Hand-over after the visit to a specialist maker of classroom robot kits, who sells through school-supply dealers.

He needs a mecanum wheel robot chassis: a low four-wheeled base on which student teams build their competition robots. It is sold without motors, battery or electronics. He expects 1,000 a year at a middle price; teams will pay for a base that lasts several seasons, but not for a showpiece.

**What it must do**
- Carry a 15 kg payload across the frame; the finished robot weighs about 18 kg.
- Drive forwards, sideways and diagonally, and turn on the spot under control.
- Gear the motors down 20:1, and reach at least 1.4 m/s with a 6,000 rpm motor.
- Take a knock of 130 N on one wheel, and a jammed wheel with the stronger motor stalled.
- Clear the floor by at least 20 mm.
- Weigh no more than 3.3 kg.
- Start inside the competition's 18 inch (457 mm) cube.

**What it must fit**
- One 12 V motor per wheel, RS-555 (6,000 rpm, 0.17 N m stall) or RS-550 (19,300 rpm, 0.49 N m stall). Body up to 60 mm long, 13 mm boss standing 4.5 mm, two M3 holes 25 mm apart, plain 3.175 mm shaft.
- Brackets the teams own, with 5/32 inch fasteners at 25.4 mm pitch.
- Sprockets and encoder discs for 1/4 inch square shaft. Teams want 8 mm of each axle free outside the wheel for them.

**Use and service**
- Indoors, on foam tiles and carpet, with dust and lint.
- Students change a wheel or a motor between matches with hand tools. Gears must not fall out when a motor comes off.
- Dealers want few different spares.

The maker has a general workshop with saws, presses, lathes, mills and an assembly bench. He buys from moulders, foundries, sheet-metal and laser shops, extruders, gear cutters, printing bureaus, platers and fastener dealers.

# The design

**What one wheel has to take**

An 18 kg robot puts 18 × 9.81 / 4 = 44 N on each wheel, and the 130 N knock is three times that. For torque I have two cases. A free wheel slips at about 44 N × 1.2 × 0.051 m = 2.7 N m, if I assume a friction of 1.2. A jammed wheel sees the whole stall of the RS-550: 0.49 × 20 × 0.9 = 8.8 N m. The RS-555 gives 0.17 × 20 × 0.9 = 3.1 N m, enough to slip the wheel, so neither motor lacks force.

At 20:1 a 6,000 rpm motor turns the wheel at 300 rpm. For 1.4 m/s the wheel must be at least 89 mm across. I take 101.6 mm, which gives 1.6 m/s.

**A frame of 17.5 pitches**

The brackets ask for rows of holes at 25.4 mm. Eighteen pitches would fill the starting cube exactly, so the frame is 17.5 pitches, 444.5 mm, in both directions. Two cross tubes run the full width, and two rails, 12 pitches or 304.8 mm apart between centres, butt between them. The shaft tips and the motors set that distance: at 12.5 pitches the tips would stand 468 mm apart, 11 mm too wide for the cube, and at 11.5 the motors would leave only 22 mm for leads. The axles are 266.7 mm apart. That leaves 12.7 mm between a wheel and its cross tube; a 127 mm wheel would touch.

The tube is 25.4 mm square with a 1.02 mm wall, in 6063-T6, which extrudes readily this thin. With 75 N at mid-span a rail sees 75 × 267 / 4 = 5,000 N mm on a section modulus of about 680 mm³ at a bracket hole, or 7 MPa. A jammed wheel's 8.8 N m adds at most 13 MPa beside its axle. Stress doesn't size this tube; handling and rivets do.

Welding would soften the T6 tube and could pull the axle bores out of line. I rivet instead: eight T gussets of 2.28 mm 5052 sheet, above and below each joint, with five 4 mm blind rivets each. At 8,000 gussets a year one blanking tool pierces and cuts the whole outline.

**Nesting the wheel around its bearing**

Belts from motors placed elsewhere would add pulleys and tensioners at four corners. In line with the axle, each gearbox is 62.4 mm long and sits inside its rail. Opposite motor faces are then 155 mm apart, so two 60 mm motors leave 35 mm for leads.

The wheel's centre lies 63.5 mm outside the gearbox's shaft bearing. If a second bearing stood 10 mm from the first, inside the same housing, a 130 N knock would load the first with 130 × 53.5 / 10 = 700 N. So I put the second bearing in a block on the rail's outer side, 43 mm from the first. The loads fall to 62 N in the gearbox (a 688) and 192 N in the block (a 608). A knock on the outer roller tips, 19 mm further out, raises them to about 120 and 250 N.

That block needs room, which decides the roller. Rollers held at both ends need plates outside their tips, and those would push the wheel away from the rail. I split each roller and hold it by a lug in the middle. The hub is then 28 mm wide while the rollers span 51 mm, and their inner tips reach back around the block to 1.5 mm from the rail.

Each wheel has seven lugs and fourteen half rollers on 4.5 mm case-hardened pins. A knock near a roller's tip bends the pin at 130 N × 22 mm, about 320 MPa. The lugs are 3.6 mm thick, because anything thicker opens the gap in the tread. Their rims stay 1.8 mm under the tread.

Hub and lugs are one PA6-GF30 moulding, in a left and a right hand. The half rollers are 56,000 a year, so they are moulded too: a PA6 core with a reamed bore, and a TPE tread moulded over it for grip on tile and carpet.

**Twenty to one inside 44 mm**

With a 72-tooth ring, a single planetary stage of 20:1 would need a sun of about four teeth. Two stages do it: 18-tooth sun for 5:1, then 24-tooth sun for 4:1, all module 0.5. A spur train would be simpler, but it puts the whole output load on one mesh. The output stage has four planets. The first has three, since (72 + 18) / 4 isn't whole and four equally spaced planets wouldn't mesh.

The ring teeth are moulded into PA6-GF30 slices, which saves cutting 8,000 internal gears a year. At 8.8 N m the output ring holds 6.6 N m, or 92 N per planet on teeth 7.4 mm wide. That is about 56 MPa, half the material's strength. At the slip torque it is 17 MPa. Suns and planets are case-hardened 16MnCr5, and the planets run on steel dowels in steel carriers.

The output shaft is 42CrMo4, 8 mm round in the bearings and 6.3 mm square under the wheel. Stall torque gives 8,800 / (0.208 × 6.3³) = 169 MPa of shear in the square. At its largest the square is 6.35 mm, so standard parts slide on.

A slit coupler takes the motor shaft, and a collar's set screw closes it. Its nose ends 5 mm short of the motor's face, clear of the 4.5 mm boss.

**Clamping nylon across a thin tube**

Two #10-32 bolts pull block and gearbox together across the rail. They sit on a 50.8 mm circle at 45 degrees, so their sleeves pass 2 mm outside the tube. Tightened on nylon alone, a bolt pulling 2,000 N would press about 70 MPa under its head, and the nylon would creep until the bolt was loose. Each therefore comes solid on a 38.1 mm steel sleeve, 0.2 mm shorter than the stack around it. I estimate some 700 N of clamp per bolt when new and perhaps half once the nylon settles, still to be tested. The 19.05 mm pilots in the rail's 19.15 mm bores, the sleeves and the block's jaws carry the load by shape, so the joint doesn't rely on friction.

**Building and servicing**

The gearbox is stacked from the output housing toward the motor, with grease on each stage, and closed by two long screws. The frame is riveted, each gearbox goes into its rail from inside, and sleeves, block and bolts follow from outside. Then come spacer, wheel and clamping collar.

The long screws bear on posts that stand in holes of the motor plate. To change a motor, a student slackens the set screw through a slot in the housing, takes out two short screws, and lifts motor and plate off over the long screws' heads. The gears stay shut in. A wheel comes off after its collar. There is no wiring in the kit; leads can be tied to the hole rows.

**Against the brief**

- Payload 15 kg: met by calculation, at 7 MPa in the rails against a yield of about 170 MPa.
- 20:1 and 1.4 m/s: 20:1 is met. 1.4 m/s isn't shown yet: 1.6 m/s at 6,000 rpm lets the motor lose 12% of its speed, and its loss under load is to be tested.
- Floor clearance 20 mm: met, 26.8 mm under the blocks.
- Mass 3.3 kg: not settled. I estimate 2.9 kg as drawn, but about 3.1 kg with the aluminium hubs described below, too close for an estimate; a base with those hubs is to be weighed.
- 457 mm cube: met, with less than 2 mm to spare in width. The length is 444.5 mm, and the shaft tips stand 2 × (152.4 − 12.7 + 88) = 455.4 mm apart. The 10 mm of free shaft outside each collar covers the 8 mm that the teams asked for, but nothing fitted there may stand out past the tip at the start. A team that doesn't use it can saw the tips flush, which gives 444.5 mm.
- Free axle 8 mm and 1/4 inch square parts: met, with 88 − 78 = 10 mm free and a square of at most 6.35 mm.
- Bracket holes: met on the open lengths of tube, with 4.1 mm holes at 25.4 mm pitch for the 3.97 mm fasteners; gussets, gearboxes and blocks cover holes near the joints and axles.
- Driving forwards, sideways and diagonally: met by the roller angles, 45 degrees with opposite hands at neighbouring corners.
- Turning on the spot: met by calculation. The rollers on the floor point across the frame's diagonals, so the turning lever is 192.2 + 133.4 = 326 mm. With the left and right wheels exchanged they would point roughly along the diagonals, and the lever would be only 192.2 − 133.4 = 59 mm: the base would spin fast, weakly and be hard to steer.
- Knock of 130 N: to be tested; the roller pin is worst off, at about 320 MPa.
- Stalled RS-550: missed without a current limit. Repeated stalls would tire the nylon teeth, and if an object catches a roller's very tip I estimate 120 to 150 MPa in the lug, which would break first. The controller must limit the current. The kit has none, so the hub must stand the stall by itself: one cast in aluminium has to be worked out, heat-treated to yield at about 200 MPa because a plain die casting gives way at about 150, and tested in repeated stalls together with the ring teeth. It would bring the base to about 3.1 kg. If the ring teeth don't last, the output ring needs a stronger material or wider teeth.
- Motor fit: met on boss (13.2 mm hole), screw holes (3.4 mm, 25 mm apart), shaft diameter (3.2 mm bore) and body length (35 mm left between two motors). The brief gives no shaft length, so the maker must be asked for it.
- Motor and wheel change: met as drawn. The price is a sliding fit with about 2 degrees of free turn at the wheel. A shaft that fits the coupler stands at most 17.5 mm out of the motor's face, so a motor with its 3 mm plate clears the housing after 14.5 mm. Of the 35 mm between the motors that leaves 20 mm for the leads of both; to be tried with the leads on.
- Dust and lint: shielded bearings close the gear train, but the greased roller pins are open to lint; to be tested.
- Few spares: met. Gearboxes, blocks and shafts are the same at all corners; only the hubs have two hands.
- Several seasons of use: to be tested, above all on treads, pins and nylon teeth.
- Price: not costed.

The model that follows still has its hubs in nylon. That holds up its release: the hub and ring teeth must first survive their stall test.

design.py (build123d, millimetres) builds the pieces and their assembly, and ends with product, the parts list, where each made piece names the folder of its shop programs. Its other words: rolls: how it runs on the floor; show: about six seconds of the product at work; set: formed after fitting; along: threaded on before the wire is fixed; carries: the load of its use; yearly: how many are made in a year; spec: the ratings, loads, sizes and flows of such a product; tools: tool points with their payload; tolerances: datums, sizes and fits that matter, by piece. Part 1 of 2:

FILE: design.py
"""Mecanum drive base: a riveted tube frame with four 20:1 planetary gearboxes and four split-roller wheels, sold without motors."""

import math
from functools import cache

from build123d import *


# Frame: x along the axles, +y to the front
TUBE, TUBE_WALL, TUBE_CORNER = 25.4, 1.02, 0.4
SCRIBE_WIDTH, SCRIBE_DEPTH = 0.6, 0.12  # centre line along each face
PITCH, HOLE = 25.4, 4.1  # hole rows for 5/32 inch rivets
FRAME = 17.5 * PITCH
RAIL_LENGTH = FRAME - 2 * TUBE
RAIL_X = 6 * PITCH
CROSS_Y = (FRAME - TUBE) / 2
AXLE_Y = 5.25 * PITCH
GUSSET_BAR, GUSSET_STEM, GUSSET_THICK = 3.5 * PITCH, 1.75 * PITCH, 2.28
GUSSET_CORNER = 2
GUSSET_HOLES = [(k * PITCH / 2, 0) for k in range(-3, 4)] + [(0, k * PITCH / 2) for k in (1, 2, 3)]
STEM_RIVETS = (PITCH, 1.5 * PITCH)  # from the middle of the cross tube
RIVET, RIVET_HEAD, RIVET_DOME = 4, 8, 1.5

# Mouldings
WALL, RIB, DRAFT, LEAST_DRAFT, LEAD_IN, POCKET_CORNER = 2.5, 1.6, 1, 0.6, 0.3, 0.8

# Screws: diameter, pitch, head diameter, head height, key
NO_6 = (3.51, 0.794, 5.74, 3.51, 2.78)
NO_8 = (4.17, 0.794, 6.86, 4.17, 3.57)
NO_10 = (4.83, 0.794, 7.92, 4.83, 3.97)
BUTTON_HEAD, BUTTON_HEIGHT, BUTTON_KEY, SET_SCREW_KEY = 7.9, 2.2, 2.38, 1.98
NO_6_HOLE, NO_8_HOLE = 3.8, 4.5
STACK_SCREW, PLATE_SCREW, MOUNT_BOLT, CLAMP_SCREW, SET_SCREW = 57.15, 19.05, 44.45, 15.88, 4.76
NUT_FLATS, NUT_THICK = 7.94, 2.8  # #6-32, and #10-32 in the small pattern
LOCK_NUT_FLATS, LOCK_NUT_HEX, LOCK_NUT_THICK = 8.73, 2.8, 4.4  # #8-32 in the thin pattern

# Bearings: bore, outside, width, outside of the inner ring
BEARING_688, BEARING_608, BEARING_6801 = (8, 16, 5, 10.6), (8, 22, 7, 12.5), (12, 21, 5, 14.9)
BEARING_PRESS, SEAT_PRESS = 0.06, 0.006  # the nylon seats are bored so much under size, the steel ones ground so much over (k5)

# Gearbox: z along the axle toward the wheel, 0 on the inner face of the rail
BOX, BOX_CORNER = 44.45, 4.5
HOUSING_LENGTH, SLICE, PLATE_THICK = 17, 12.7, 3
SLICE_Z = (-HOUSING_LENGTH, -HOUSING_LENGTH - SLICE)  # output stage, first stage
INPUT_Z = SLICE_Z[1] - SLICE
PLATE_Z = INPUT_Z - HOUSING_LENGTH
BOLT_RADIUS = 25.4
PILOT, PILOT_LENGTH, AXLE_BORE = 19.05, 2.5, 19.15
STACK_ANGLE, MOUNT_ANGLE = 45, 135  # the two diagonals
NOTCH_WIDTH, NOTCH_DEPTH, MOUNT_NOTCH_DEPTH = 8.35, 8, 7.3
NUT_GRIP, CRUSH_RIB, CRUSH_RIB_X = 7.8, 1.2, (-1.4, 0.6)  # crush ribs keep each nut in its notch while its screw is out
CORNER_BOSS, OUTPUT_BOSS, OUTPUT_WEB_BORE = 12.4, 21, 13.5
OUTPUT_ROOM_DEPTH, LAND_X, LAND_Y = 2.5, 6.5, 10.7  # the carrier's room, and the inner corner of the four lands under the rail's loaded walls
INPUT_BOSS, INPUT_BOSS_HEIGHT, INPUT_LIP_BORE, INPUT_LIP = 26, 6, 17.5, 1.5
SPIGOT, SPIGOT_HEIGHT, RECESS, RECESS_DEPTH = 39.6, 1, 39.8, 1.7
KEY_BOSS, KEY_SOCKET = 6, 6.2  # hollow dowels round the stack screws clock each slice
HEAD_POST = 2  # the stack screws bear on posts inside the motor plate, which comes off over their heads and leaves the gears shut in
RING_OUTSIDE, RING_BORE, RING_POST, RING_RIB_PITCH = 42.4, 37.6, 14, 9
KEY_SLOT_WIDTH, KEY_SLOT_DEPTH = 5, 7
MOTOR_PILOT, MOTOR_HOLE, MOTOR_HOLE_SPAN = 13.2, 3.4, 25  # RS-550 and RS-555 motor face
VENT_INNER, VENT_OUTER, VENT_BRIDGE, VENT_WIDTH, VENT_DEPTH = 10, 13.2, 9, 5.5, 1
DIMPLE, DIMPLE_RADIUS, DIMPLE_ANGLE = 3.5, 16, 138
PLATE_LIP, PLATE_LIP_HEIGHT, PLATE_EDGE = 38.1, 1.5, 0.8

# Gears
MODULE, PRESSURE_ANGLE, BACKLASH, RING_BACKLASH = 0.5, 20, 0.05, 0.1
RING_TEETH, PLANETS = 72, (4, 3)
SUN_TEETH = (24, 18)  # output stage 4:1, first stage 5:1
PLANET_TEETH = tuple((RING_TEETH - z) // 2 for z in SUN_TEETH)
ORBIT = tuple(MODULE * (s + p) / 2 for s, p in zip(SUN_TEETH, PLANET_TEETH))
RATIO = tuple(1 + RING_TEETH / z for z in SUN_TEETH)
GEAR_WIDTH, GEAR_PLAY, GEAR_CHAMFER, GEAR_DEPTH = 7.4, 0.4, 0.2, 3.2  # the depth is behind the output face of a slice
CARRIER, CARRIER_THICK = 37, (4.76, 3.42)
CARRIER_Z = tuple(z - GEAR_DEPTH + GEAR_PLAY + thick for z, thick in zip(SLICE_Z, CARRIER_THICK))  # their output faces
RING_DEPTH = GEAR_DEPTH + GEAR_CHAMFER  # where the ring's teeth begin
DOWEL, DOWEL_LENGTH, DOWEL_HOLE, PLANET_BORE = 4, (12, 10), 3.98, 4.05
SPLINE_PLAY = 0.03  # between the flanks; splines are gear teeth cut down to the pitch circle
SPLINE_FIT = (0.04, 0.03)  # on the tips: pressed into the carriers and into the coupler
THRUST_OUTSIDE, THRUST_BORE, THRUST_THICK = 39.4, 16, 0.46
GEAR_GREASE = "2 g of PTFE grease NLGI 2 on each stage's dowels, teeth and thrust faces"

# Motor coupler, z = 0 on the gear side of the input housing: its nose ends 5 short of the motor's face, clear of the motor's 4.5 boss
COUPLER_BEARING_Z = SPIGOT_HEIGHT - INPUT_LIP - BEARING_6801[2]
COUPLER_TOP, COUPLER_SEAT, COUPLER_FLANGE, COUPLER_FLANGE_THICK = 1, BEARING_6801[0] + SEAT_PRESS, 14.5, 1
COUPLER_NOSE, COUPLER_NOSE_LENGTH, COUPLER_SLIT, COUPLER_SLIT_DEPTH = 6.96, 8.5, 0.8, 8
COUPLER_END = COUPLER_BEARING_Z - COUPLER_FLANGE_THICK - COUPLER_NOSE_LENGTH
COUPLER_BORE = 3.2  # a slip fit on the 1/8 inch shaft of an RS-550 or RS-555
COUPLER_PILOT, COUPLER_PILOT_DEPTH, INPUT_SPLINE_LENGTH = 8.4, 5.5, 3.5
RELIEF, RELIEF_WIDTH = 9.6, 1.5  # the groove that the broach and its chips run out into
LOCK_COLLAR, LOCK_COLLAR_BORE, SET_SCREW_Z = 15, 7, 3.5  # the set screw's place is from the end of the nose

# Output shaft: a 1/4 inch square on an 8 mm round. It runs in two bearings: the 688 in the gearbox takes
# outward thrust from its shoulder, the 608 in the block takes inward thrust from the wheel spacer
SHAFT, SHAFT_TIP_Z, SHAFT_CHAMFER = 8, 88, 0.6
SQUARE, FLAT_BAND = 6.3, 0.025  # at its largest the square is the standard's 6.35, so that the wheel slides on by hand
SHAFT_SEAT, JOURNAL = SHAFT + SEAT_PRESS, SHAFT - 0.03  # the block slides on and off the journal by hand
SHAFT_SHOULDER, SHAFT_COLLAR_THICK = 10.4, 1
SHAFT_BEARING_Z = OUTPUT_ROOM_DEPTH + SHAFT_COLLAR_THICK - HOUSING_LENGTH
JOURNAL_Z = SHAFT_BEARING_Z + BEARING_688[2]
SHAFT_END_Z = CARRIER_Z[0] - CARRIER_THICK[0]

# Bearing block: two bolts clamp the rail between it and the gearbox. Each comes solid, at 2 N m, on a steel sleeve
# that is shorter than what it passes through, so block, rail and housing are clamped without being crushed
BLOCK, BLOCK_CORNER, BLOCK_FACE_Z, BLOCK_EDGE_Z, BLOCK_FLAT = 48, 5, 35.5, 30, 24
BLOCK_EDGE, CHANNEL = 1, 25.8
BLOCK_PILOT_LENGTH, BLOCK_BORE = 1.8, 15
MOUNT_SLEEVE, MOUNT_SLEEVE_BORE, MOUNT_SLEEVE_LENGTH, MOUNT_HOLE = 6.35, 4.9, 38.1, 6.45
MOUNT_NUT_Z = MOUNT_NOTCH_DEPTH - HOUSING_LENGTH
MOUNT_SQUEEZE, BOLT_SEAT_BAND, NUT_SEAT_BAND = 0.2, 0.06, 0.07  # the seats of head and nut are held so close to the faces that lie on the rail
BOLT_SEAT, BOLT_SEAT_Z = 8.4, MOUNT_NUT_Z + MOUNT_SLEEVE_LENGTH + MOUNT_SQUEEZE
JAW_POCKET, JAW_POCKET_Y = (25, 6.6), 18.3
FLOOR_POCKET = (43, 22.6)  # leaves a land along each of the rail's two loaded walls
WHEEL_SPACER, WHEEL_SPACER_BORE, WHEEL_SPACER_LENGTH = 12.4, 8.2, 3  # keeps the roller tips 1.5 off the rail
SQUARE_Z = BLOCK_FACE_Z + WHEEL_SPACER_LENGTH - 1  # the square of the shaft begins inside the spacer

# Wheel
WHEEL_RADIUS, STATIONS, ROLLER_ANGLE = 50.8, 7, 45
HUB_WIDTH, HUB_FLAT, HUB_CORNER, HUB_BORE, HUB_BOSS = 28, 26.1, 2, 44.3, 13
HUB_HOLE, HUB_HOLE_RADIUS = 2.4, 25.5
SQUARE_BORE, SQUARE_BORE_CORNERS, SQUARE_CORED = 6.38, 8.1, 5.8  # cored small, then broached straight through for the 1/4 inch shaft
SPOKE, SPOKE_SWEEP = 1.6, 58
LUG, LUG_THICK, LUG_FOOT, LUG_FOOT_HEIGHT = 21.4, 3.6, 6.6, 2
LUG_SINK = 1  # keeps the lug's rim 1.8 under the tread, clear of the floor
LUG_BOSS, LUG_BOSS_TOP, LUG_BOSS_HEIGHT, LUG_RAMP, LUG_HOLE = 8, 7.7, 3, 3.3, 4.47
LUG_MOUTH, LUG_MOUTH_ANGLE = 5.6, 94  # cores the boss, and leads the drill and the pin in
ROLLER_RADIUS, ROLLER_TIP_RADIUS, ROLLER_START, ROLLER_END, ROLLER_EDGE = 11.5, 6.4, 2.5, 30, 0.8
ROLLER_ORBIT = WHEEL_RADIUS - ROLLER_RADIUS
CORE_RADIUS, CORE_TIP_RADIUS, CORE_WALL, CORE_SLEEVE = 9.2, 4.7, 1.8, 1.4
CORE_POCKET_RADIUS, CORE_POCKET_END, CORE_RIBS, CORE_RIB = 4.9, 20.5, 6, 1.3
ROLLER_BORE = 4.6  # reamed after moulding, so that it bears on its pin from end to end
TIP_RECESS, TIP_RECESS_DEPTH, ROLLER_PLAY = 7.5, 1.4, 0.2
PIN, PIN_TENON, PIN_HOLLOW, PIN_PEEN, PIN_PEEN_THICK, PIN_EDGE = 4.5, 3.6, 2.2, 4.8, 0.6, 0.1
PIN_KNURL, PIN_COLLAR = 8, 7.4  # the knurl holds the pin in its lug, and the collar stops it there
PIN_SHOULDER = ROLLER_END - TIP_RECESS_DEPTH + ROLLER_PLAY
WASHER, WASHER_BORE, WASHER_THICK = 7, 3.7, 0.5  # DIN 433 size 3.7
LUG_WASHER, LUG_WASHER_BORE, LUG_WASHER_THICK = 9.53, 4.78, 1  # it and the pin's collar, as thick, keep the rollers off the glass-filled lug
LUG_FACE = LUG_THICK / 2 + LUG_BOSS_HEIGHT
SLEEVE_START = LUG_FACE + LUG_WASHER_THICK + ROLLER_PLAY
ROLLER_GREASE = "a film of PTFE grease NLGI 2 on the pins and thrust faces"
WHEEL_Z = BLOCK_FACE_Z + WHEEL_SPACER_LENGTH + HUB_WIDTH / 2

# Clamping collar
COLLAR, COLLAR_THICK, COLLAR_BORE, COLLAR_SLIT = 19, 11.5, 6.38, 1.2
EAR_WIDTH, EAR_START, EAR_END, EAR_CORNER, CLAMP_X = 10, 3.3, 12, 1.5, 7.8
COLLAR_POCKET, COLLAR_POCKET_RADIUS = (2, 6), 6.3
COLLAR_Z = WHEEL_Z + (HUB_WIDTH + COLLAR_THICK) / 2

# Corners: name, side in x, end in y, hand of the rollers' helix, angle at which the wheel stands
CORNERS = [("rear right", 1, -1, 1, 120), ("front right", 1, 1, -1, 136), ("front left", -1, 1, 1, 71), ("rear left", -1, -1, -1, 81)]

UP, DOWN = (Align.CENTER, Align.CENTER, Align.MIN), (Align.CENTER, Align.CENTER, Align.MAX)


def polar(radius, angle):
    return radius * math.cos(math.radians(angle)), radius * math.sin(math.radians(angle))


def slope(length, angle=DRAFT):
    return length * math.tan(math.radians(angle))


def diagonal(angle):
    """The two screw places on one diagonal of the gearbox, x pointing outward."""
    return PolarLocations(BOLT_RADIUS, 2, angle)


def half_section(points):
    """The sketch, from (radius, z) points, that a round piece is revolved from."""
    with BuildSketch(Plane.XZ) as section:
        with BuildLine():
            Polyline(*points, close=True)
        make_face()
    return section.sketch


def ring_section(bore, outside, length, edge=0.0):
    """Half section of a sleeve on z = 0, its four edges broken."""
    a, b = bore / 2, outside / 2
    if not edge:
        return half_section([(a, 0), (b, 0), (b, length), (a, length)])
    return half_section([(a + edge, 0), (b - edge, 0), (b, edge), (b, length - edge), (b - edge, length), (a + edge, length), (a, length - edge), (a, edge)])


def seat_section(diameter, mouth, floor, draft=0):
    """Half section of a round seat with its lead-in."""
    r, lead = diameter / 2, math.copysign(LEAD_IN, floor - mouth)
    return half_section([(0, mouth), (r + LEAD_IN, mouth), (r, mouth + lead), (r - slope(abs(floor - mouth), draft), floor), (0, floor)])


# ---------------------------------------------------------------- frame


def hole_row(first, length):
    """Places along a tube, a pitch apart from the first one on; a rail's cut end halves a hole."""
    return [first - math.copysign(k * PITCH, first) for k in range(int(length / PITCH) + 1)]


CROSS_TOP_HOLES, CROSS_SIDE_HOLES = hole_row(-8 * PITCH, FRAME - PITCH), hole_row(8.5 * PITCH, FRAME)  # the top row meets the middle of both rails
RAIL_TOP_HOLES = sorted({round(x, 2) for x in hole_row(-RAIL_LENGTH / 2, RAIL_LENGTH) + [s * (CROSS_Y - d) for s in (-1, 1) for d in STEM_RIVETS]})
RAIL_SIDE_HOLES = [x for x in hole_row(RAIL_LENGTH / 2, RAIL_LENGTH) if abs(abs(x) - AXLE_Y) > AXLE_BORE / 2]


def tube_section():
    with BuildSketch() as section:
        RectangleRounded(TUBE, TUBE, TUBE_CORNER)
        Rectangle(TUBE - 2 * TUBE_WALL, TUBE - 2 * TUBE_WALL, mode=Mode.SUBTRACT)
        with PolarLocations(TUBE / 2, 4):
            Polygon((0, -SCRIBE_WIDTH / 2), (0, SCRIBE_WIDTH / 2), (-SCRIBE_DEPTH, 0), align=None, mode=Mode.SUBTRACT)
    return section.sketch


def drilled_tube(length, top_holes, side_holes, axles=()):
    section = tube_section()
    with BuildPart() as tube:
        with BuildSketch(Plane.YZ):
            add(section)
        extrude(amount=length / 2, both=True)
        with Locations(*[(x, 0, 0) for x in top_holes]):
            Cylinder(HOLE / 2, 2 * TUBE, mode=Mode.SUBTRACT)
        with BuildSketch(Plane.XZ):
            with Locations(*[(x, 0) for x in side_holes]):
                Circle(HOLE / 2)
            for x in axles:
                with Locations((x, 0)):
                    Circle(AXLE_BORE / 2)
        extrude(amount=TUBE, both=True, mode=Mode.SUBTRACT)
    return tube.part


def make_cross_tube():
    return drilled_tube(FRAME, CROSS_TOP_HOLES, CROSS_SIDE_HOLES)


def make_side_rail():
    return drilled_tube(RAIL_LENGTH, RAIL_TOP_HOLES, RAIL_SIDE_HOLES, (-AXLE_Y, AXLE_Y))


GUSSET_OUTLINE = [(-GUSSET_BAR / 2, -TUBE / 2), (GUSSET_BAR / 2, -TUBE / 2), (GUSSET_BAR / 2, TUBE / 2), (TUBE / 2, TUBE / 2),
                  (TUBE / 2, GUSSET_STEM), (-TUBE / 2, GUSSET_STEM), (-TUBE / 2, TUBE / 2), (-GUSSET_BAR / 2, TUBE / 2)]


def make_gusset():
    with BuildPart() as gusset:
        with BuildSketch() as outline:
            Polygon(*GUSSET_OUTLINE, align=None)
            fillet(outline.vertices(), GUSSET_CORNER)
            with Locations(*GUSSET_HOLES):
                Circle(HOLE / 2, mode=Mode.SUBTRACT)
        extrude(amount=GUSSET_THICK)
    return gusset.part


def rail_channel():
    with BuildPart(mode=Mode.PRIVATE) as channel:
        with BuildSketch(Plane.XY.offset(TUBE / 2)):
            Rectangle(3 * BLOCK, CHANNEL)
        extrude(amount=TUBE / 2, taper=LEAST_DRAFT)
    return channel.part


def arch(drop=0.0):
    """The block seen from above: its outer face curves back to clear the rollers."""
    half, face, edge = BLOCK / 2 + 1, BLOCK_FACE_Z - drop, BLOCK_EDGE_Z - drop
    with BuildSketch(Plane.XZ) as outline:
        with BuildLine():
            for side in (1, -1):
                TangentArc((side * BLOCK_FLAT / 2, face), (side * half, edge), tangent=(side, 0))
            Line((-BLOCK_FLAT / 2, face), (BLOCK_FLAT / 2, face))
            Polyline((half, edge), (half, 0), (-half, 0), (-half, edge))
        make_face()
    return outline.sketch


def block_coring():
    """A pocket in each jaw, and one to each side of the bearing."""
    roof = arch(WALL)
    with BuildPart(mode=Mode.PRIVATE) as pockets:
        with BuildSketch(Plane.XY.offset(TUBE / 2)):
            with GridLocations(0, 2 * JAW_POCKET_Y, 1, 2):
                RectangleRounded(*JAW_POCKET, 1.5)
        extrude(amount=BLOCK_FACE_Z - TUBE / 2, taper=DRAFT)
        with BuildSketch(Plane.XY.offset(TUBE)) as floor:
            Rectangle(*FLOOR_POCKET)
            Circle(BEARING_608[1] / 2 + WALL, mode=Mode.SUBTRACT)
            fillet(floor.vertices(), POCKET_CORNER)
        extrude(amount=BLOCK_FACE_Z - TUBE, taper=DRAFT)
        extrude(roof, amount=BLOCK, both=True, mode=Mode.INTERSECT)
    return pockets.part


def make_bearing_block():
    """Straddles the outer half of the rail and carries the wheel bearing."""
    base, outline, channel, coring = TUBE / 2, arch(), rail_channel(), block_coring()
    seat = seat_section(BEARING_608[1] - BEARING_PRESS, BLOCK_FACE_Z, BLOCK_FACE_Z - BEARING_608[2])
    with BuildPart() as block:
        with BuildSketch(Plane.XY.offset(base)):
            RectangleRounded(BLOCK, BLOCK, BLOCK_CORNER)
        extrude(amount=BLOCK_FACE_Z - base, taper=DRAFT)
        extrude(outline, amount=BLOCK, both=True, mode=Mode.INTERSECT)
        fillet(block.edges().filter_by(lambda edge: edge.bounding_box().min.Z > TUBE and max(abs(edge.center().X), abs(edge.center().Y)) > BLOCK / 2 - BLOCK_CORNER), BLOCK_EDGE)
        # channel for the rail, and the pilot that enters its axle bore
        add(channel, mode=Mode.SUBTRACT)
        with BuildSketch(Plane.XY.offset(TUBE)):
            Circle(PILOT / 2)
        extrude(amount=-BLOCK_PILOT_LENGTH)
        chamfer(block.edges().filter_by(GeomType.CIRCLE).filter_by_position(Axis.Z, TUBE - BLOCK_PILOT_LENGTH - 0.1, TUBE - 0.1), LEAD_IN)
        add(coring, mode=Mode.SUBTRACT)
        # bearing seat and bolt holes for either diagonal
        revolve(seat, Axis.Z, mode=Mode.SUBTRACT)
        Cylinder(BLOCK_BORE / 2, BLOCK_FACE_Z, align=UP, mode=Mode.SUBTRACT)
        with PolarLocations(BOLT_RADIUS, 4, STACK_ANGLE):
            with Locations((0, 0, base)):
                Cone(MOUNT_HOLE / 2 + slope(BOLT_SEAT_Z - base, LEAST_DRAFT), MOUNT_HOLE / 2, BOLT_SEAT_Z - base, align=UP, mode=Mode.SUBTRACT)
                Cone(MOUNT_HOLE / 2 + 2 * LEAD_IN, MOUNT_HOLE / 2, 2 * LEAD_IN, align=UP, mode=Mode.SUBTRACT)
            with Locations((0, 0, BOLT_SEAT_Z)):
                Cone(BOLT_SEAT / 2, BOLT_SEAT / 2 + slope(TUBE), TUBE, align=UP, mode=Mode.SUBTRACT)
    return block.part


# ---------------------------------------------------------------- gearbox housings


def nut_notches(angle, mouth, depth):
    """Two corner notches that keep a nut from turning; they narrow toward their floor, where crush ribs grip its flats."""
    point, way_out = NOTCH_WIDTH / math.sqrt(3), Rot(180 if depth > 0 else 0, 0, 0)
    ribs = [Pos(x, side * (NUT_GRIP + CRUSH_RIB) / 2, mouth + depth) * way_out for x in CRUSH_RIB_X for side in (1, -1)]
    with BuildPart(mode=Mode.PRIVATE) as notches:
        with BuildSketch(Plane.XY.offset(mouth)):
            with diagonal(angle):
                Polygon((-point, 0), (-point / 2, -NOTCH_WIDTH / 2), (NOTCH_WIDTH, -NOTCH_WIDTH / 2), (NOTCH_WIDTH, NOTCH_WIDTH / 2), (-point / 2, NOTCH_WIDTH / 2), align=None)
        extrude(amount=depth, taper=DRAFT)
        with diagonal(angle), Locations(*ribs):
            Cylinder(CRUSH_RIB / 2, NUT_THICK, align=UP, mode=Mode.SUBTRACT)
            with Locations((0, 0, NUT_THICK)):
                Cone(CRUSH_RIB / 2, CRUSH_RIB / 6, CRUSH_RIB, align=UP, mode=Mode.SUBTRACT)
    return notches.part


def make_output_housing():
    """Cored from the rail side, but for four lands under the rail's loaded walls; holds the shaft bearing against a shoulder."""
    room_z = OUTPUT_ROOM_DEPTH - HOUSING_LENGTH
    seat, room = seat_section(BEARING_688[1] - BEARING_PRESS, room_z, JOURNAL_Z), seat_section(RING_BORE, RECESS_DEPTH - HOUSING_LENGTH, room_z)
    recess = seat_section(RECESS, -HOUSING_LENGTH, RECESS_DEPTH - HOUSING_LENGTH, DRAFT)
    notches = [nut_notches(STACK_ANGLE, 0, -NOTCH_DEPTH), nut_notches(MOUNT_ANGLE, -HOUSING_LENGTH, MOUNT_NOTCH_DEPTH)]
    with BuildPart() as housing:
        with BuildSketch():
            RectangleRounded(BOX, BOX, BOX_CORNER)
        extrude(amount=-HOUSING_LENGTH, taper=DRAFT)
        with BuildSketch() as pockets:
            Rectangle(BOX - 2 * WALL, BOX - 2 * WALL)
            Circle(OUTPUT_BOSS / 2, mode=Mode.SUBTRACT)
            with PolarLocations(BOLT_RADIUS, 4, STACK_ANGLE):
                Circle(CORNER_BOSS / 2, mode=Mode.SUBTRACT)
            Rectangle(BOX, RIB, mode=Mode.SUBTRACT)
            with GridLocations(2 * LAND_X + RIB, 0, 2, 1):
                Rectangle(RIB, 2 * (LAND_Y + WALL), mode=Mode.SUBTRACT)
            with GridLocations(2 * LAND_X + BOX / 2, 2 * LAND_Y + WALL, 2, 2):
                Rectangle(BOX / 2, WALL, mode=Mode.SUBTRACT)
            fillet(pockets.vertices(), POCKET_CORNER)
        extrude(amount=room_z + WALL, taper=DRAFT, mode=Mode.SUBTRACT)
        Cylinder(PILOT / 2, PILOT_LENGTH, align=UP)
        chamfer(housing.edges().group_by(Axis.Z)[-1], LEAD_IN)
        for section in (recess, room, seat):
            revolve(section, Axis.Z, mode=Mode.SUBTRACT)
        with Locations((0, 0, JOURNAL_Z)):
            Cone(OUTPUT_WEB_BORE / 2, OUTPUT_WEB_BORE / 2 + slope(HOUSING_LENGTH), HOUSING_LENGTH, align=UP, mode=Mode.SUBTRACT)
        add(notches, mode=Mode.SUBTRACT)
        with Locations((0, 0, -HOUSING_LENGTH)), diagonal(STACK_ANGLE):
            Cylinder(KEY_SOCKET / 2, RECESS_DEPTH, align=UP, mode=Mode.SUBTRACT)
        with diagonal(STACK_ANGLE):
            Cone(NO_6_HOLE / 2 + slope(HOUSING_LENGTH, LEAST_DRAFT), NO_6_HOLE / 2, HOUSING_LENGTH, align=DOWN, mode=Mode.SUBTRACT)
        with diagonal(MOUNT_ANGLE):
            Cone(MOUNT_HOLE / 2, MOUNT_HOLE / 2 + slope(-MOUNT_NUT_Z, LEAST_DRAFT), -MOUNT_NUT_Z, align=DOWN, mode=Mode.SUBTRACT)
            Cone(MOUNT_HOLE / 2, MOUNT_HOLE / 2 + LEAD_IN, LEAD_IN, align=DOWN, mode=Mode.SUBTRACT)
    return housing.part


def spigot_section(z, outside, height):
    """Half section of the thin ring that centres one housing in the next."""
    r, inner = outside / 2, (RING_BORE + 2 * slope(RING_DEPTH)) / 2
    return half_section([(inner, z), (r, z), (r, z + height - 0.2), (r - 0.2, z + height), (inner, z + height)])


def gear_points(teeth, root, tip, thickness):
    """One flank of an involute tooth, from its foot to its tip, as (radius, degrees from the tooth's middle)."""
    pitch = MODULE * teeth / 2
    base = pitch * math.cos(math.radians(PRESSURE_ANGLE))

    def involute(r):
        return math.tan(math.acos(base / r)) - math.acos(base / r)

    start = max(base, root)
    return [(r, math.degrees(thickness / 2 / pitch + involute(pitch) - involute(r))) for r in (start, (start + tip) / 2, tip)]


@cache
def gear_outline(teeth, root, tip, thickness):
    """Involute teeth with round roots, the first on +x."""
    flank, step = gear_points(teeth, root, tip, thickness), 360 / teeth
    rising, falling = ([polar(r, hand * a) for r, a in flank] for hand in (-1, 1))
    with BuildLine() as tooth:
        ThreePointArc(*rising)
        ThreePointArc(rising[-1], polar(tip, 0), falling[-1])
        ThreePointArc(*falling)
        ThreePointArc(falling[0], polar(root, step / 2), polar(flank[0][0], step - flank[0][1]))
    return Face(Wire([edge.rotate(Axis.Z, k * step) for k in range(teeth) for edge in tooth.edges()]))


def spur_outline(teeth):
    return gear_outline(teeth, MODULE * (teeth / 2 - 1.25), MODULE * (teeth / 2 + 1), MODULE * math.pi / 2 - BACKLASH)


def spline_bore(teeth):
    """Teeth, root, tip and tooth thickness of the broached hole that takes a sun's cut-down teeth."""
    return teeth, MODULE * (teeth / 2 - 0.5), MODULE * teeth / 2, MODULE * math.pi / 2 - BACKLASH + SPLINE_PLAY


def make_ring_gear():
    """One slice of the stack: z = 0 on its output face, ribbed outside, teeth moulded inside."""
    middle, post = Plane.XY.offset(-SLICE / 2), BOX / 2 - RING_POST
    teeth = gear_outline(RING_TEETH, MODULE * (RING_TEETH / 2 - 1), MODULE * (RING_TEETH / 2 + 1.25), MODULE * math.pi / 2 + RING_BACKLASH)
    spigot, recess = spigot_section(0, SPIGOT, SPIGOT_HEIGHT), seat_section(RECESS, -SLICE, RECESS_DEPTH - SLICE, DRAFT)
    with BuildPart() as ring:
        with BuildSketch(middle) as outline:
            Circle(RING_OUTSIDE / 2)
            with GridLocations(BOX - post, BOX - post, 2, 2):
                Rectangle(post, post)
            fillet(outline.vertices().filter_by(lambda v: math.hypot(v.X, v.Y) < BOX / 2 and abs(v.Y) > 1), 1)
            for angle in (0, 90):
                with PolarLocations(0, 1, angle), GridLocations(RING_RIB_PITCH, 0, 3, 1):
                    Rectangle(RIB, BOX)
            RectangleRounded(BOX, BOX, BOX_CORNER, mode=Mode.INTERSECT)
        extrude(amount=SLICE / 2, taper=DRAFT)
        with BuildSketch(middle):
            RectangleRounded(BOX, BOX, BOX_CORNER)
        extrude(amount=RIB / 2, taper=DRAFT)
        mirror(about=middle)
        # room for the carrier, the pilots and dowels at both ends, the screw holes and the teeth
        Cone(RING_BORE / 2, RING_BORE / 2 + slope(RING_DEPTH), RING_DEPTH, align=DOWN, mode=Mode.SUBTRACT)
        revolve(spigot, Axis.Z)
        revolve(recess, Axis.Z, mode=Mode.SUBTRACT)
        with diagonal(STACK_ANGLE):
            Cone(KEY_BOSS / 2, KEY_BOSS / 2 - 0.1, SPIGOT_HEIGHT, align=UP)
            with Locations((0, 0, -SLICE)):
                Cylinder(KEY_SOCKET / 2, RECESS_DEPTH, align=UP, mode=Mode.SUBTRACT)
        with PolarLocations(BOLT_RADIUS, 4, STACK_ANGLE):
            Cylinder(NO_6_HOLE / 2, 2 * SLICE, mode=Mode.SUBTRACT)
        extrude(teeth, amount=SLICE, dir=(0, 0, -1), mode=Mode.SUBTRACT)
    return ring.part


def key_slots():
    """A slot in each side of the input housing, for the key that locks the coupler."""
    with BuildPart(mode=Mode.PRIVATE) as slots:
        with BuildSketch(Plane.XY.offset(-HOUSING_LENGTH)):
            Rectangle(2 * BOX, KEY_SLOT_WIDTH)
        extrude(amount=KEY_SLOT_DEPTH, taper=3 * DRAFT)
        fillet(slots.edges().filter_by(Axis.X).group_by(Axis.Z)[-1], 1.5)
    return slots.part


def make_input_housing():
    """z = 0 on its gear side; cored from the motor side. Its bearing stands on a lip, which takes the push of the motor's shaft."""
    back = Plane.XY.offset(-HOUSING_LENGTH)
    seat, spigot = seat_section(BEARING_6801[1] - BEARING_PRESS, -INPUT_BOSS_HEIGHT, SPIGOT_HEIGHT - INPUT_LIP), spigot_section(0, SPIGOT, SPIGOT_HEIGHT)
    openings = [nut_notches(MOUNT_ANGLE, 0, -NOTCH_DEPTH), key_slots()]
    with BuildPart() as housing:
        with BuildSketch(back):
            RectangleRounded(BOX, BOX, BOX_CORNER)
        extrude(amount=HOUSING_LENGTH, taper=DRAFT)
        with BuildSketch(back) as room:
            Rectangle(BOX - 2 * WALL, BOX - 2 * WALL)
            with PolarLocations(BOLT_RADIUS, 4, STACK_ANGLE):
                Circle(CORNER_BOSS / 2, mode=Mode.SUBTRACT)
            fillet(room.vertices().filter_by(lambda v: max(abs(v.X), abs(v.Y)) > BOX / 2 - WALL - 0.1), POCKET_CORNER)
        extrude(amount=HOUSING_LENGTH - WALL, taper=DRAFT, mode=Mode.SUBTRACT)
        with BuildSketch(Plane.XY.offset(-WALL)):
            Circle(INPUT_BOSS / 2)
            for angle in (0, 90):
                Rectangle(BOX - WALL, RIB, rotation=angle)
        extrude(amount=WALL - INPUT_BOSS_HEIGHT, taper=DRAFT)
        revolve(spigot, Axis.Z)
        Cone(INPUT_BOSS / 2 + LEAD_IN, INPUT_BOSS / 2, SPIGOT_HEIGHT, align=UP)
        revolve(seat, Axis.Z, mode=Mode.SUBTRACT)
        Cylinder(INPUT_LIP_BORE / 2, INPUT_BOSS_HEIGHT, mode=Mode.SUBTRACT)
        add(openings, mode=Mode.SUBTRACT)
        with diagonal(STACK_ANGLE):
            Cone(KEY_BOSS / 2, KEY_BOSS / 2 - 0.1, SPIGOT_HEIGHT, align=UP)
        with Locations(back), diagonal(STACK_ANGLE):
            Cone(KEY_BOSS / 2 - 0.1, KEY_BOSS / 2, HEAD_POST, align=DOWN)
            Cylinder(NO_6_HOLE / 2, HEAD_POST, align=DOWN, mode=Mode.SUBTRACT)
        with Locations(back), PolarLocations(BOLT_RADIUS, 4, STACK_ANGLE):
            Cone(NO_6_HOLE / 2, NO_6_HOLE / 2 + slope(HOUSING_LENGTH + SPIGOT_HEIGHT, LEAST_DRAFT), HOUSING_LENGTH + SPIGOT_HEIGHT, align=UP, mode=Mode.SUBTRACT)
    return housing.part


def make_motor_plate():
    """z = 0 on the input housing; the motor face has vent channels to both sides."""
    r = PLATE_LIP / 2
    lip = half_section([(r - RIB, 0), (r, 0), (r, PLATE_LIP_HEIGHT - LEAD_IN), (r - LEAD_IN, PLATE_LIP_HEIGHT), (r - RIB, PLATE_LIP_HEIGHT)])
    with BuildPart() as plate:
        with BuildSketch():
            RectangleRounded(BOX, BOX, BOX_CORNER)
        extrude(amount=-PLATE_THICK, taper=DRAFT)
        fillet(plate.edges().group_by(Axis.Z)[0], PLATE_EDGE)
        revolve(lip, Axis.Z)
        with BuildSketch(Plane.XY.offset(-PLATE_THICK)):
            Circle(VENT_OUTER)
            Rectangle(VENT_BRIDGE, BOX, mode=Mode.SUBTRACT)
            Rectangle(2 * BOX, VENT_WIDTH)
            Circle(VENT_INNER, mode=Mode.SUBTRACT)
            with PolarLocations(DIMPLE_RADIUS, 2, DIMPLE_ANGLE):
                Circle(DIMPLE / 2)
        extrude(amount=VENT_DEPTH, mode=Mode.SUBTRACT)
        with BuildSketch():
            Circle(MOTOR_PILOT / 2)
            with GridLocations(0, MOTOR_HOLE_SPAN, 1, 2):
                Circle(MOTOR_HOLE / 2)
            for angle, hole in ((STACK_ANGLE, KEY_SOCKET), (MOUNT_ANGLE, NO_6_HOLE)):
                with diagonal(angle):
                    Circle(hole / 2)
        extrude(amount=-PLATE_THICK, mode=Mode.SUBTRACT)
    return plate.part


# ---------------------------------------------------------------- gear train


def gear_outside(teeth):
    return MODULE * (teeth + 2)


def spline_outside(stage):
    return MODULE * SUN_TEETH[stage] + SPLINE_FIT[stage]


SUN_LENGTH = (SLICE_Z[0] - GEAR_DEPTH - CARRIER_Z[1], SLICE - COUPLER_TOP - GEAR_DEPTH)  # full teeth
SPLINE_LENGTH = (CARRIER_THICK[1], INPUT_SPLINE_LENGTH)


def sun_profile(stage):
    """(radius, z) from the gear's end, at z = 0, back to the end of its spline."""
    r, s, c = gear_outside(SUN_TEETH[stage]) / 2, spline_outside(stage) / 2, GEAR_CHAMFER
    step, end = -SUN_LENGTH[stage], -SUN_LENGTH[stage] - SPLINE_LENGTH[stage]
    return [(0, 0), (r - c, 0), (r, -c), (r, step), (s, step), (s, end + LEAD_IN), (s - LEAD_IN, end), (0, end)]


def sun(stage):
    blank, teeth = half_section(sun_profile(stage)), spur_outline(SUN_TEETH[stage])
    with BuildPart() as gear:
        revolve(blank, Axis.Z)
        extrude(teeth, amount=2 * SLICE, both=True, mode=Mode.INTERSECT)
    return gear.part


def make_output_sun():
    return sun(0)


def make_input_sun():
    return sun(1)


def planet(stage):
    blank, teeth = ring_section(PLANET_BORE, gear_outside(PLANET_TEETH[stage]), GEAR_WIDTH, GEAR_CHAMFER), spur_outline(PLANET_TEETH[stage])
    with BuildPart() as gear:
        revolve(blank, Axis.Z)
        extrude(teeth, amount=SLICE, both=True, mode=Mode.INTERSECT)
    return gear.part


def make_output_planet():
    return planet(0)


def make_input_planet():
    return planet(1)


def carrier(stage):
    spline = gear_outline(*spline_bore(SUN_TEETH[0]))
    with BuildPart() as plate:
        with BuildSketch():
            Circle(CARRIER / 2)
            add(spline, mode=Mode.SUBTRACT)
        extrude(amount=-CARRIER_THICK[stage])
        with Locations(Plane(origin=(0, 0, -CARRIER_THICK[stage]), x_dir=(1, 0, 0), z_dir=(0, 0, -1))), PolarLocations(ORBIT[stage], PLANETS[stage]):
            CounterSinkHole(DOWEL_HOLE / 2, DOWEL / 2 + LEAD_IN, counter_sink_angle=90)
    return plate.part


def make_output_carrier():
    return carrier(0)


def make_input_carrier():
    return carrier(1)


def make_thrust_ring():
    with BuildPart() as ring:
        with BuildSketch():
            Circle(THRUST_OUTSIDE / 2)
            Circle(THRUST_BORE / 2, mode=Mode.SUBTRACT)
        extrude(amount=THRUST_THICK)
    return ring.part


def coupler_profile():
    """(radius, z) of the outside, from the gear end over the bearing's seat and the flange to the nose."""
    seat, flange, nose, root = COUPLER_SEAT / 2, COUPLER_FLANGE / 2, COUPLER_NOSE / 2, COUPLER_END + COUPLER_NOSE_LENGTH
    return [(seat - LEAD_IN, COUPLER_TOP), (seat, COUPLER_TOP - LEAD_IN), (seat, COUPLER_BEARING_Z), (flange, COUPLER_BEARING_Z),
            (flange, root), (nose, root), (nose, COUPLER_END + LEAD_IN), (nose - LEAD_IN, COUPLER_END)]


def make_coupler():
    """Takes the motor shaft in its slit nose; the first sun is pressed into its broached spline, down to the shoulder of its teeth."""
    bore, pilot, floor, spline_end = COUPLER_BORE / 2, COUPLER_PILOT / 2, COUPLER_TOP - COUPLER_PILOT_DEPTH, COUPLER_TOP - INPUT_SPLINE_LENGTH
    section = half_section([*coupler_profile(), (bore + LEAD_IN, COUPLER_END), (bore, COUPLER_END + LEAD_IN), (bore, floor - slope(pilot - bore, 31)),
                            (pilot, floor), (pilot, COUPLER_TOP - LEAD_IN), (pilot + LEAD_IN, COUPLER_TOP)])
    spline = gear_outline(*spline_bore(SUN_TEETH[1]))
    with BuildPart() as coupler:
        revolve(section, Axis.Z)
        with Locations((0, 0, spline_end)):
            Cylinder(RELIEF / 2, RELIEF_WIDTH, align=DOWN, mode=Mode.SUBTRACT)
        with BuildSketch(Plane.XY.offset(COUPLER_TOP)):
            add(spline)
        extrude(amount=-INPUT_SPLINE_LENGTH - RELIEF_WIDTH / 2, mode=Mode.SUBTRACT)
        with Locations((0, 0, COUPLER_END)):
            Box(COUPLER_SLIT, LOCK_COLLAR, COUPLER_SLIT_DEPTH, align=UP, mode=Mode.SUBTRACT)
    return coupler.part


def make_coupler_collar():
    """Its set screw closes the coupler's slit."""
    section = ring_section(LOCK_COLLAR_BORE, LOCK_COLLAR, COUPLER_NOSE_LENGTH, LEAD_IN)
    with BuildPart() as collar:
        revolve(section, Axis.Z)
        with BuildSketch(Plane.YZ):
            with Locations((0, SET_SCREW_Z)):
                Circle(NO_8[0] / 2)
        extrude(amount=LOCK_COLLAR, mode=Mode.SUBTRACT)
    return collar.part


def shaft_profile():
    """(radius, z) from the tip to the splined end."""
    journal, seat, shoulder = JOURNAL / 2, SHAFT_SEAT / 2, SHAFT_SHOULDER / 2
    collar, spline, stop = gear_outside(SUN_TEETH[0]) / 2, spline_outside(0) / 2, CARRIER_Z[0]
    return [(journal - SHAFT_CHAMFER, SHAFT_TIP_Z), (journal, SHAFT_TIP_Z - SHAFT_CHAMFER), (journal, JOURNAL_Z + LEAD_IN), (seat, JOURNAL_Z),
            (seat, SHAFT_BEARING_Z), (shoulder, SHAFT_BEARING_Z), (shoulder, stop + SHAFT_COLLAR_THICK), (collar, stop + SHAFT_COLLAR_THICK),
            (collar, stop), (spline, stop), (spline, SHAFT_END_Z + LEAD_IN), (spline - LEAD_IN, SHAFT_END_Z)]


def make_output_shaft():
    """From bar that is sold hardened and tempered to 30 HRC."""
    blank, teeth = half_section([(0, SHAFT_TIP_Z), *shaft_profile(), (0, SHAFT_END_Z)]), spur_outline(SUN_TEETH[0])
    with BuildPart() as shaft:
        revolve(blank, Axis.Z)
        extrude(teeth, amount=2 * SHAFT_TIP_Z, both=True, mode=Mode.INTERSECT)
        with BuildSketch(Plane.XY.offset(SQUARE_Z)):
            Circle(SHAFT)
            Rectangle(SQUARE, SQUARE, mode=Mode.SUBTRACT)
        extrude(amount=SHAFT_TIP_Z, mode=Mode.SUBTRACT)
    return shaft.part


def sleeve(bore, outside, length, edge=0.0):
    section = ring_section(bore, outside, length, edge)
    with BuildPart() as ring:
        revolve(section, Axis.Z)
    return ring.part


def make_wheel_spacer():
    return sleeve(WHEEL_SPACER_BORE, WHEEL_SPACER, WHEEL_SPACER_LENGTH)


# ---------------------------------------------------------------- wheel


def station(k, hand=1):
    """Where a roller lies on the hub: z along its pin, x outward."""
    return Rot(0, 0, (k + 0.5) * 360 / STATIONS) * Pos(ROLLER_ORBIT, 0, 0) * Rot(-hand * ROLLER_ANGLE, 0, 0)


LUG_ROOT = HUB_FLAT - ROLLER_ORBIT - 1  # sunk into the rim
LUG_FOOT_POINTS = [(LUG_ROOT, LUG_FOOT / 2), (LUG_ROOT + LUG_FOOT_HEIGHT, LUG_THICK / 2)]


def lug(drilled):
    """The plate between two half rollers, with a boss on each side that lengthens the pin's seat; a ramp fills what the mould can't reach behind it."""
    with BuildPart(mode=Mode.PRIVATE) as plate:
        with BuildSketch():
            with Locations((-LUG_SINK, 0)):
                Circle(LUG / 2)
                Rectangle(-LUG_ROOT - LUG_SINK, LUG, align=(Align.MAX, Align.CENTER))
        extrude(amount=LUG_THICK / 2)
        for z, run, width in ((0, LUG_RAMP, LUG_BOSS), (LUG_BOSS_HEIGHT, 0.2, LUG_BOSS_TOP)):
            with BuildSketch(Plane.XY.offset(LUG_THICK / 2 + z)):
                with Locations((0, run / 2)):
                    SlotCenterToCenter(run, width, rotation=90)
        loft(ruled=True)
        with BuildSketch(Plane.XZ):
            Polygon((LUG_ROOT, 0), (LUG_ROOT + LUG_FOOT_HEIGHT, 0), *LUG_FOOT_POINTS[::-1], align=None)
        extrude(amount=LUG / 2, both=True)
        with Locations((0, 0, LUG_FACE)):
            Cone(0, LUG_MOUTH / 2, slope(LUG_MOUTH / 2, 90 - LUG_MOUTH_ANGLE / 2), align=DOWN, mode=Mode.SUBTRACT)
        add(plate.part, rotation=(180, 0, 0))
        if drilled:
            Cylinder(LUG_HOLE / 2, LUG, mode=Mode.SUBTRACT)
    return plate.part


def square_bore(flats):
    """The corners of a square hole, cut off like the shaft's."""
    a = flats / 2
    b = (SQUARE_BORE_CORNERS + flats - SQUARE_BORE) / math.sqrt(2) - a
    return [(a, -b), (a, b), (b, a), (-b, a), (-a, b), (-a, -b), (-b, -a), (b, -a)]


@cache
def wheel_hub(drilled=True):
    """A heptagon on seven curved spokes, with a lug on each flat; a corner lies on +x."""
    plate, inner, outer = lug(drilled), HUB_BOSS / 2 - SPOKE / 2, HUB_BORE / 2 + SPOKE / 2
    spoke = Edge.make_three_point_arc(polar(inner, -SPOKE_SWEEP), polar((inner + outer) / 2, -SPOKE_SWEEP / 2), polar(outer, 0))
    waist, mouth = (SQUARE_BORE, SQUARE_BORE) if drilled else (SQUARE_CORED, SQUARE_CORED + slope(HUB_WIDTH, LEAST_DRAFT))
    with BuildPart() as hub:
        with BuildSketch() as rim:
            RegularPolygon(HUB_FLAT, STATIONS, major_radius=False)
            fillet(rim.vertices(), HUB_CORNER)
        extrude(amount=HUB_WIDTH / 2, taper=LEAST_DRAFT)
        with BuildSketch(Plane.XY.offset(HUB_WIDTH / 2)) as windows:
            Circle(HUB_BORE / 2)
            Circle(HUB_BOSS / 2, mode=Mode.SUBTRACT)
            with PolarLocations(0, STATIONS):
                SlotArc(spoke, SPOKE, mode=Mode.SUBTRACT)
            fillet(windows.vertices(), POCKET_CORNER)
        extrude(amount=-HUB_WIDTH / 2, taper=LEAST_DRAFT, mode=Mode.SUBTRACT)
        # square bore with its lead-in
        for z, flats in ((0, waist), (HUB_WIDTH / 2 - LEAD_IN - (SQUARE_BORE - mouth) / 2, mouth), (HUB_WIDTH / 2, SQUARE_BORE + 2 * LEAD_IN)):
            with BuildSketch(Plane.XY.offset(z)):
                Polygon(*square_bore(flats), align=None)
        loft(ruled=True, mode=Mode.SUBTRACT)
        with PolarLocations(HUB_HOLE_RADIUS, STATIONS):
            Cone(HUB_HOLE / 2 - slope(HUB_WIDTH / 2, LEAST_DRAFT), HUB_HOLE / 2, HUB_WIDTH / 2, align=UP, mode=Mode.SUBTRACT)
        mirror(about=Plane.XY)
        with Locations(*[station(k) for k in range(STATIONS)]):
            add(plate)
    return hub.part


def make_right_hub():
    return wheel_hub()


def make_left_hub(drilled=True):
    right = wheel_hub(drilled)
    with BuildPart() as hub:
        add(right)
        mirror(about=Plane.XY, mode=Mode.REPLACE)
    return hub.part


CORE_OUTLINE = [(CORE_RADIUS, ROLLER_START), (CORE_RADIUS - slope(CORE_WALL), ROLLER_START + CORE_WALL), (CORE_TIP_RADIUS, ROLLER_END)]


def core_pockets():
    """The room between a core's sleeve and its shell, parted by ribs."""
    sleeve_radius, mouth = ROLLER_BORE / 2 + CORE_SLEEVE, CORE_RADIUS - CORE_WALL
    section = half_section([(0, ROLLER_START), (mouth, ROLLER_START), (CORE_POCKET_RADIUS, CORE_POCKET_END),
                            (sleeve_radius + slope(CORE_POCKET_END - SLEEVE_START, LEAST_DRAFT), CORE_POCKET_END), (sleeve_radius, SLEEVE_START), (0, SLEEVE_START)])
    with BuildPart(mode=Mode.PRIVATE) as pockets:
        revolve(section, Axis.Z)
        with BuildSketch(Plane.XY.offset(CORE_POCKET_END)):
            with PolarLocations(ROLLER_BORE / 2, CORE_RIBS):
                Rectangle(CORE_RADIUS, CORE_RIB, align=(Align.MIN, Align.CENTER))
        extrude(amount=SLEEVE_START + LEAD_IN - CORE_POCKET_END, taper=LEAST_DRAFT, mode=Mode.SUBTRACT)
    return pockets.part


def make_roller_core():
    """Unfilled nylon: a straight sleeve that runs on the pin, ribbed to a conical shell; z from the middle of the lug."""
    bore, recess, pockets = ROLLER_BORE / 2, ROLLER_END - TIP_RECESS_DEPTH, core_pockets()
    section = half_section([*CORE_OUTLINE, (TIP_RECESS / 2, ROLLER_END), (TIP_RECESS / 2, recess), (bore, recess),
                            (bore, SLEEVE_START + LEAD_IN), (bore + LEAD_IN, SLEEVE_START), (bore + LEAD_IN, ROLLER_START)])
    with BuildPart() as core:
        revolve(section, Axis.Z)
        add(pockets, mode=Mode.SUBTRACT)
    return core.part


def make_roller_tread():
    """A grade that bonds to nylon; its barrel curve keeps the wheel's outline round."""
    with BuildPart() as tread:
        with BuildSketch(Plane.XZ) as section:
            with BuildLine():
                ThreePointArc((ROLLER_TIP_RADIUS, -ROLLER_END), (ROLLER_RADIUS, 0), (ROLLER_TIP_RADIUS, ROLLER_END))
                Polyline((ROLLER_TIP_RADIUS, ROLLER_END), *CORE_OUTLINE[::-1], (ROLLER_TIP_RADIUS, -ROLLER_END))
            make_face()
            with Locations((0, ROLLER_START)):
                Rectangle(4 * ROLLER_RADIUS, 2 * ROLLER_END, align=(Align.CENTER, Align.MAX), mode=Mode.SUBTRACT)
            fillet(section.vertices().group_by(Axis.Y)[-1].sort_by(Axis.X)[-1], ROLLER_EDGE)
        revolve(axis=Axis.Z)
    return tread.part


def pin_profile(end):
    """(radius, z) along the whole pin, from the points of its upper end, which run from the tenon's root to the axis."""
    r, collar, back = PIN / 2, PIN_COLLAR / 2, -LUG_FACE - LUG_WASHER_THICK
    upper = [(r, PIN_SHOULDER - PIN_EDGE), (r - PIN_EDGE, PIN_SHOULDER), (PIN_TENON / 2, PIN_SHOULDER), *end]
    return [*[(radius, -z) for radius, z in upper[::-1]], (r, back), (collar, back), (collar, -LUG_FACE), (r, -LUG_FACE), *upper]


def make_roller_pin():
    """Case-hardened, knurled in the middle and pressed into its lug up to the collar; both soft, hollow ends are then rolled over their washers in one stroke."""
    under, top, peen, hollow = PIN_SHOULDER + WASHER_THICK, PIN_SHOULDER + WASHER_THICK + PIN_PEEN_THICK, PIN_PEEN / 2, PIN_HOLLOW / 2
    section = half_section(pin_profile([(PIN_TENON / 2, under), (peen, under), (peen, top - LEAD_IN), (peen - LEAD_IN, top), (hollow, top), (hollow, PIN_SHOULDER), (0, PIN_SHOULDER)]))
    with BuildPart() as pin:
        revolve(section, Axis.Z)
    return pin.part

def make_shaft_collar():
    """Clamps the square shaft; the slit lies on +x, z = 0 halfway through."""
    with BuildPart() as collar:
        with BuildSketch() as outline:
            Circle(COLLAR / 2)
            with Locations((EAR_START, 0)):
                Rectangle(COLLAR, 2 * COLLAR, align=(Align.MIN, Align.CENTER), mode=Mode.SUBTRACT)
            Rectangle(EAR_END, EAR_WIDTH, align=(Align.MIN, Align.CENTER))
            fillet(outline.vertices().filter_by(lambda v: abs(v.Y) > EAR_WIDTH / 2 + 1 or v.X > EAR_START + 1), EAR_CORNER)
        extrude(amount=COLLAR_THICK / 2, taper=LEAST_DRAFT)
        with BuildSketch(Plane.XY.offset(COLLAR_THICK / 2)):
            Rectangle(COLLAR, COLLAR_SLIT, align=(Align.MIN, Align.CENTER))
        extrude(amount=-COLLAR_THICK / 2, taper=LEAST_DRAFT, mode=Mode.SUBTRACT)
        Box(COLLAR_BORE, COLLAR_BORE, COLLAR_THICK, mode=Mode.SUBTRACT)
        with BuildSketch(Plane.XY.offset(COLLAR_THICK / 2)):
            Rectangle(COLLAR_BORE + 2 * LEAD_IN, COLLAR_BORE + 2 * LEAD_IN)
        extrude(amount=-2 * LEAD_IN, taper=45, mode=Mode.SUBTRACT)
        mirror(about=Plane.XY)
        # cored from the wheel side
        with BuildSketch(Plane.XY.offset(-COLLAR_THICK / 2)):
            with PolarLocations(COLLAR_POCKET_RADIUS, 3, 105, 150, endpoint=True):
                SlotOverall(COLLAR_POCKET[1], COLLAR_POCKET[0], rotation=90)
        extrude(amount=COLLAR_THICK - WALL, taper=DRAFT, mode=Mode.SUBTRACT)
        with Locations((CLAMP_X, 0, 0)):
            Cylinder(NO_8_HOLE / 2, COLLAR, rotation=(90, 0, 0), mode=Mode.SUBTRACT)
    return collar.part


# ---------------------------------------------------------------- bought parts


def make_rivet():
    """Blind rivet as set, its head on z = 0."""
    grip, r = GUSSET_THICK + TUBE_WALL, RIVET / 2
    with BuildPart() as rivet:
        with BuildSketch(Plane.XZ):
            with BuildLine():
                RadiusArc((RIVET_HEAD / 2, 0), (r * 0.6, RIVET_DOME), -RIVET)
                Polyline((r * 0.6, RIVET_DOME), (r * 0.6, -1), (0, -1), (0, -grip - RIVET), (r * 0.9, -grip - RIVET), (r * 1.4, -grip - 1.5), (r * 1.4, -grip), (r, -grip), (r, 0), (RIVET_HEAD / 2, 0))
            make_face()
        revolve(axis=Axis.Z)
    return rivet.part


def shank(size, length):
    r, tip = size[0] / 2, size[1] * 0.6
    return [(0, -length), (r - tip, -length), (r, tip - length), (r, 0)]


def socket_screw(size, length):
    head, height, key = size[2] / 2, size[3], size[4]
    section = half_section([*shank(size, length), (head, 0), (head, height - LEAD_IN), (head - LEAD_IN, height), (0, height)])
    with BuildPart() as screw:
        revolve(section, Axis.Z)
        with BuildSketch(Plane.XY.offset(height)):
            RegularPolygon(key / 2, 6, major_radius=False)
        extrude(amount=-0.55 * height, mode=Mode.SUBTRACT)
    return screw.part


def make_stack_screw():
    return socket_screw(NO_6, STACK_SCREW)


def make_plate_screw():
    return socket_screw(NO_6, PLATE_SCREW)


def make_mount_bolt():
    return socket_screw(NO_10, MOUNT_BOLT)


def make_clamp_screw():
    with BuildPart() as screw:
        with BuildSketch(Plane.XZ):
            with BuildLine():
                Polyline((BUTTON_KEY * 0.7, BUTTON_HEIGHT), (0, BUTTON_HEIGHT), *shank(NO_8, CLAMP_SCREW), (BUTTON_HEAD / 2, 0), (BUTTON_HEAD / 2, LEAD_IN))
                RadiusArc((BUTTON_HEAD / 2, LEAD_IN), (BUTTON_KEY * 0.7, BUTTON_HEIGHT), -BUTTON_HEAD / 2)
            make_face()
        revolve(axis=Axis.Z)
        with BuildSketch(Plane.XY.offset(BUTTON_HEIGHT)):
            RegularPolygon(BUTTON_KEY / 2, 6, major_radius=False)
        extrude(amount=-0.8 * BUTTON_HEIGHT, mode=Mode.SUBTRACT)
    return screw.part


def make_set_screw():
    section = half_section([*shank(NO_8, SET_SCREW), (0, 0)])
    with BuildPart() as screw:
        revolve(section, Axis.Z)
        with BuildSketch():
            RegularPolygon(SET_SCREW_KEY / 2, 6, major_radius=False)
        extrude(amount=-SET_SCREW / 2, mode=Mode.SUBTRACT)
    return screw.part


def hex_nut(size, flats, thick, crown=0.0):
    corner = flats / math.sqrt(3)
    top = [(flats / 2 - 0.2, thick), (flats / 2 - 0.2, thick + crown - 0.6), (flats / 2 - 0.8, thick + crown)] if crown else []
    section = half_section([(size[0] / 2, 0), (flats / 2, 0), (corner + 0.1, 0.4), (corner + 0.1, thick - 0.4), (flats / 2, thick), *top, (size[0] / 2, thick + crown)])
    with BuildPart() as nut:
        revolve(section, Axis.Z)
        with BuildSketch():
            RegularPolygon(corner, 6)
        extrude(amount=thick + crown, mode=Mode.INTERSECT)
    return nut.part


def make_corner_nut():
    return hex_nut(NO_6, NUT_FLATS, NUT_THICK)


def make_mount_nut():
    return hex_nut(NO_10, NUT_FLATS, NUT_THICK)


def make_lock_nut():
    return hex_nut(NO_8, LOCK_NUT_FLATS, LOCK_NUT_HEX, LOCK_NUT_THICK - LOCK_NUT_HEX)


def ball_row(bearing, play=0.0):
    """(radius, z) of the row of balls where it dips into the inner ring's raceway."""
    r, middle, half = bearing[3] / 2 + play, bearing[2] / 2, bearing[2] / 5
    return [(r, middle - half), (r - half / 2, middle - half / 2), (r - half / 2, middle + half / 2), (r, middle + half)]


def inner_ring(bearing):
    a, b, width = bearing[0] / 2, bearing[3] / 2, bearing[2]
    section = half_section([(a, 0), (b, 0), *ball_row(bearing), (b, width), (a, width)])
    with BuildPart() as ring:
        revolve(section, Axis.Z)
    return ring.part


def outer_ring(bearing):
    """With the balls and shields."""
    a, b, width = bearing[3] / 2 + 0.1, bearing[1] / 2, bearing[2]
    section = half_section([(a, 0), (b - LEAD_IN, 0), (b, LEAD_IN), (b, width - LEAD_IN), (b - LEAD_IN, width), (a, width), *ball_row(bearing, 0.1)[::-1]])
    with BuildPart() as ring:
        revolve(section, Axis.Z)
    return ring.part


def dowel_pin(length):
    r, tip = DOWEL / 2, 0.4
    section = half_section([(0, 0), (r - tip, 0), (r, -tip), (r, tip - length), (r - tip, -length), (0, -length)])
    with BuildPart() as dowel:
        revolve(section, Axis.Z)
    return dowel.part


# ---------------------------------------------------------------- places

FLIP = Rot(180, 0, 0)
BOXES = [Plane(origin=(side * (RAIL_X - TUBE / 2), end * AXLE_Y, WHEEL_RADIUS), x_dir=(0, side, 0), z_dir=(side, 0, 0)).location for _, side, end, _, _ in CORNERS]
HANDS = [corner[3] for corner in CORNERS]


def shaft_angles(wheel):
    """Angles of output carrier, first carrier and coupler at which all teeth mesh."""
    angles = [wheel]
    for stage in (0, 1):
        angles.append(angles[-1] * RATIO[stage] + (PLANET_TEETH[stage] % 2 == 0) * 180 / SUN_TEETH[stage])
    return angles


ANGLES = [shaft_angles(corner[4]) for corner in CORNERS]
WHEELS, FLOATING, COUPLERS = ([box * Rot(0, 0, angles[k]) for box, angles in zip(BOXES, ANGLES)] for k in range(3))


def at(places, z):
    return [place * Pos(0, 0, z) for place in places]


def on_diagonal(angle, z):
    return [box * Rot(0, 0, angle + turn) * Pos(BOLT_RADIUS, 0, z) for box in BOXES for turn in (0, 180)]


def on_orbit(stage, z):
    """The planets' places in one stage of every gearbox."""
    return [box * Rot(0, 0, angles[stage] + k * 360 / PLANETS[stage]) * Pos(ORBIT[stage], 0, z) * Rot(0, 0, -angles[stage] * RING_TEETH / PLANET_TEETH[stage])
            for box, angles in zip(BOXES, ANGLES) for k in range(PLANETS[stage])]


PINS = [wheel * station(k, hand) for wheel, hand in zip(at(WHEELS, WHEEL_Z), HANDS) for k in range(STATIONS)]
ROLLERS = [pin * turn for pin in PINS for turn in (Location(), FLIP)]
JOINTS = [(side, end, face) for face in (1, -1) for _, side, end, _, _ in CORNERS]  # the T joints, from above and from below
GUSSETS = [Plane(origin=(side * RAIL_X, end * CROSS_Y, WHEEL_RADIUS + face * TUBE / 2), x_dir=(-end * face, 0, 0), z_dir=(0, 0, face)).location for side, end, face in JOINTS]
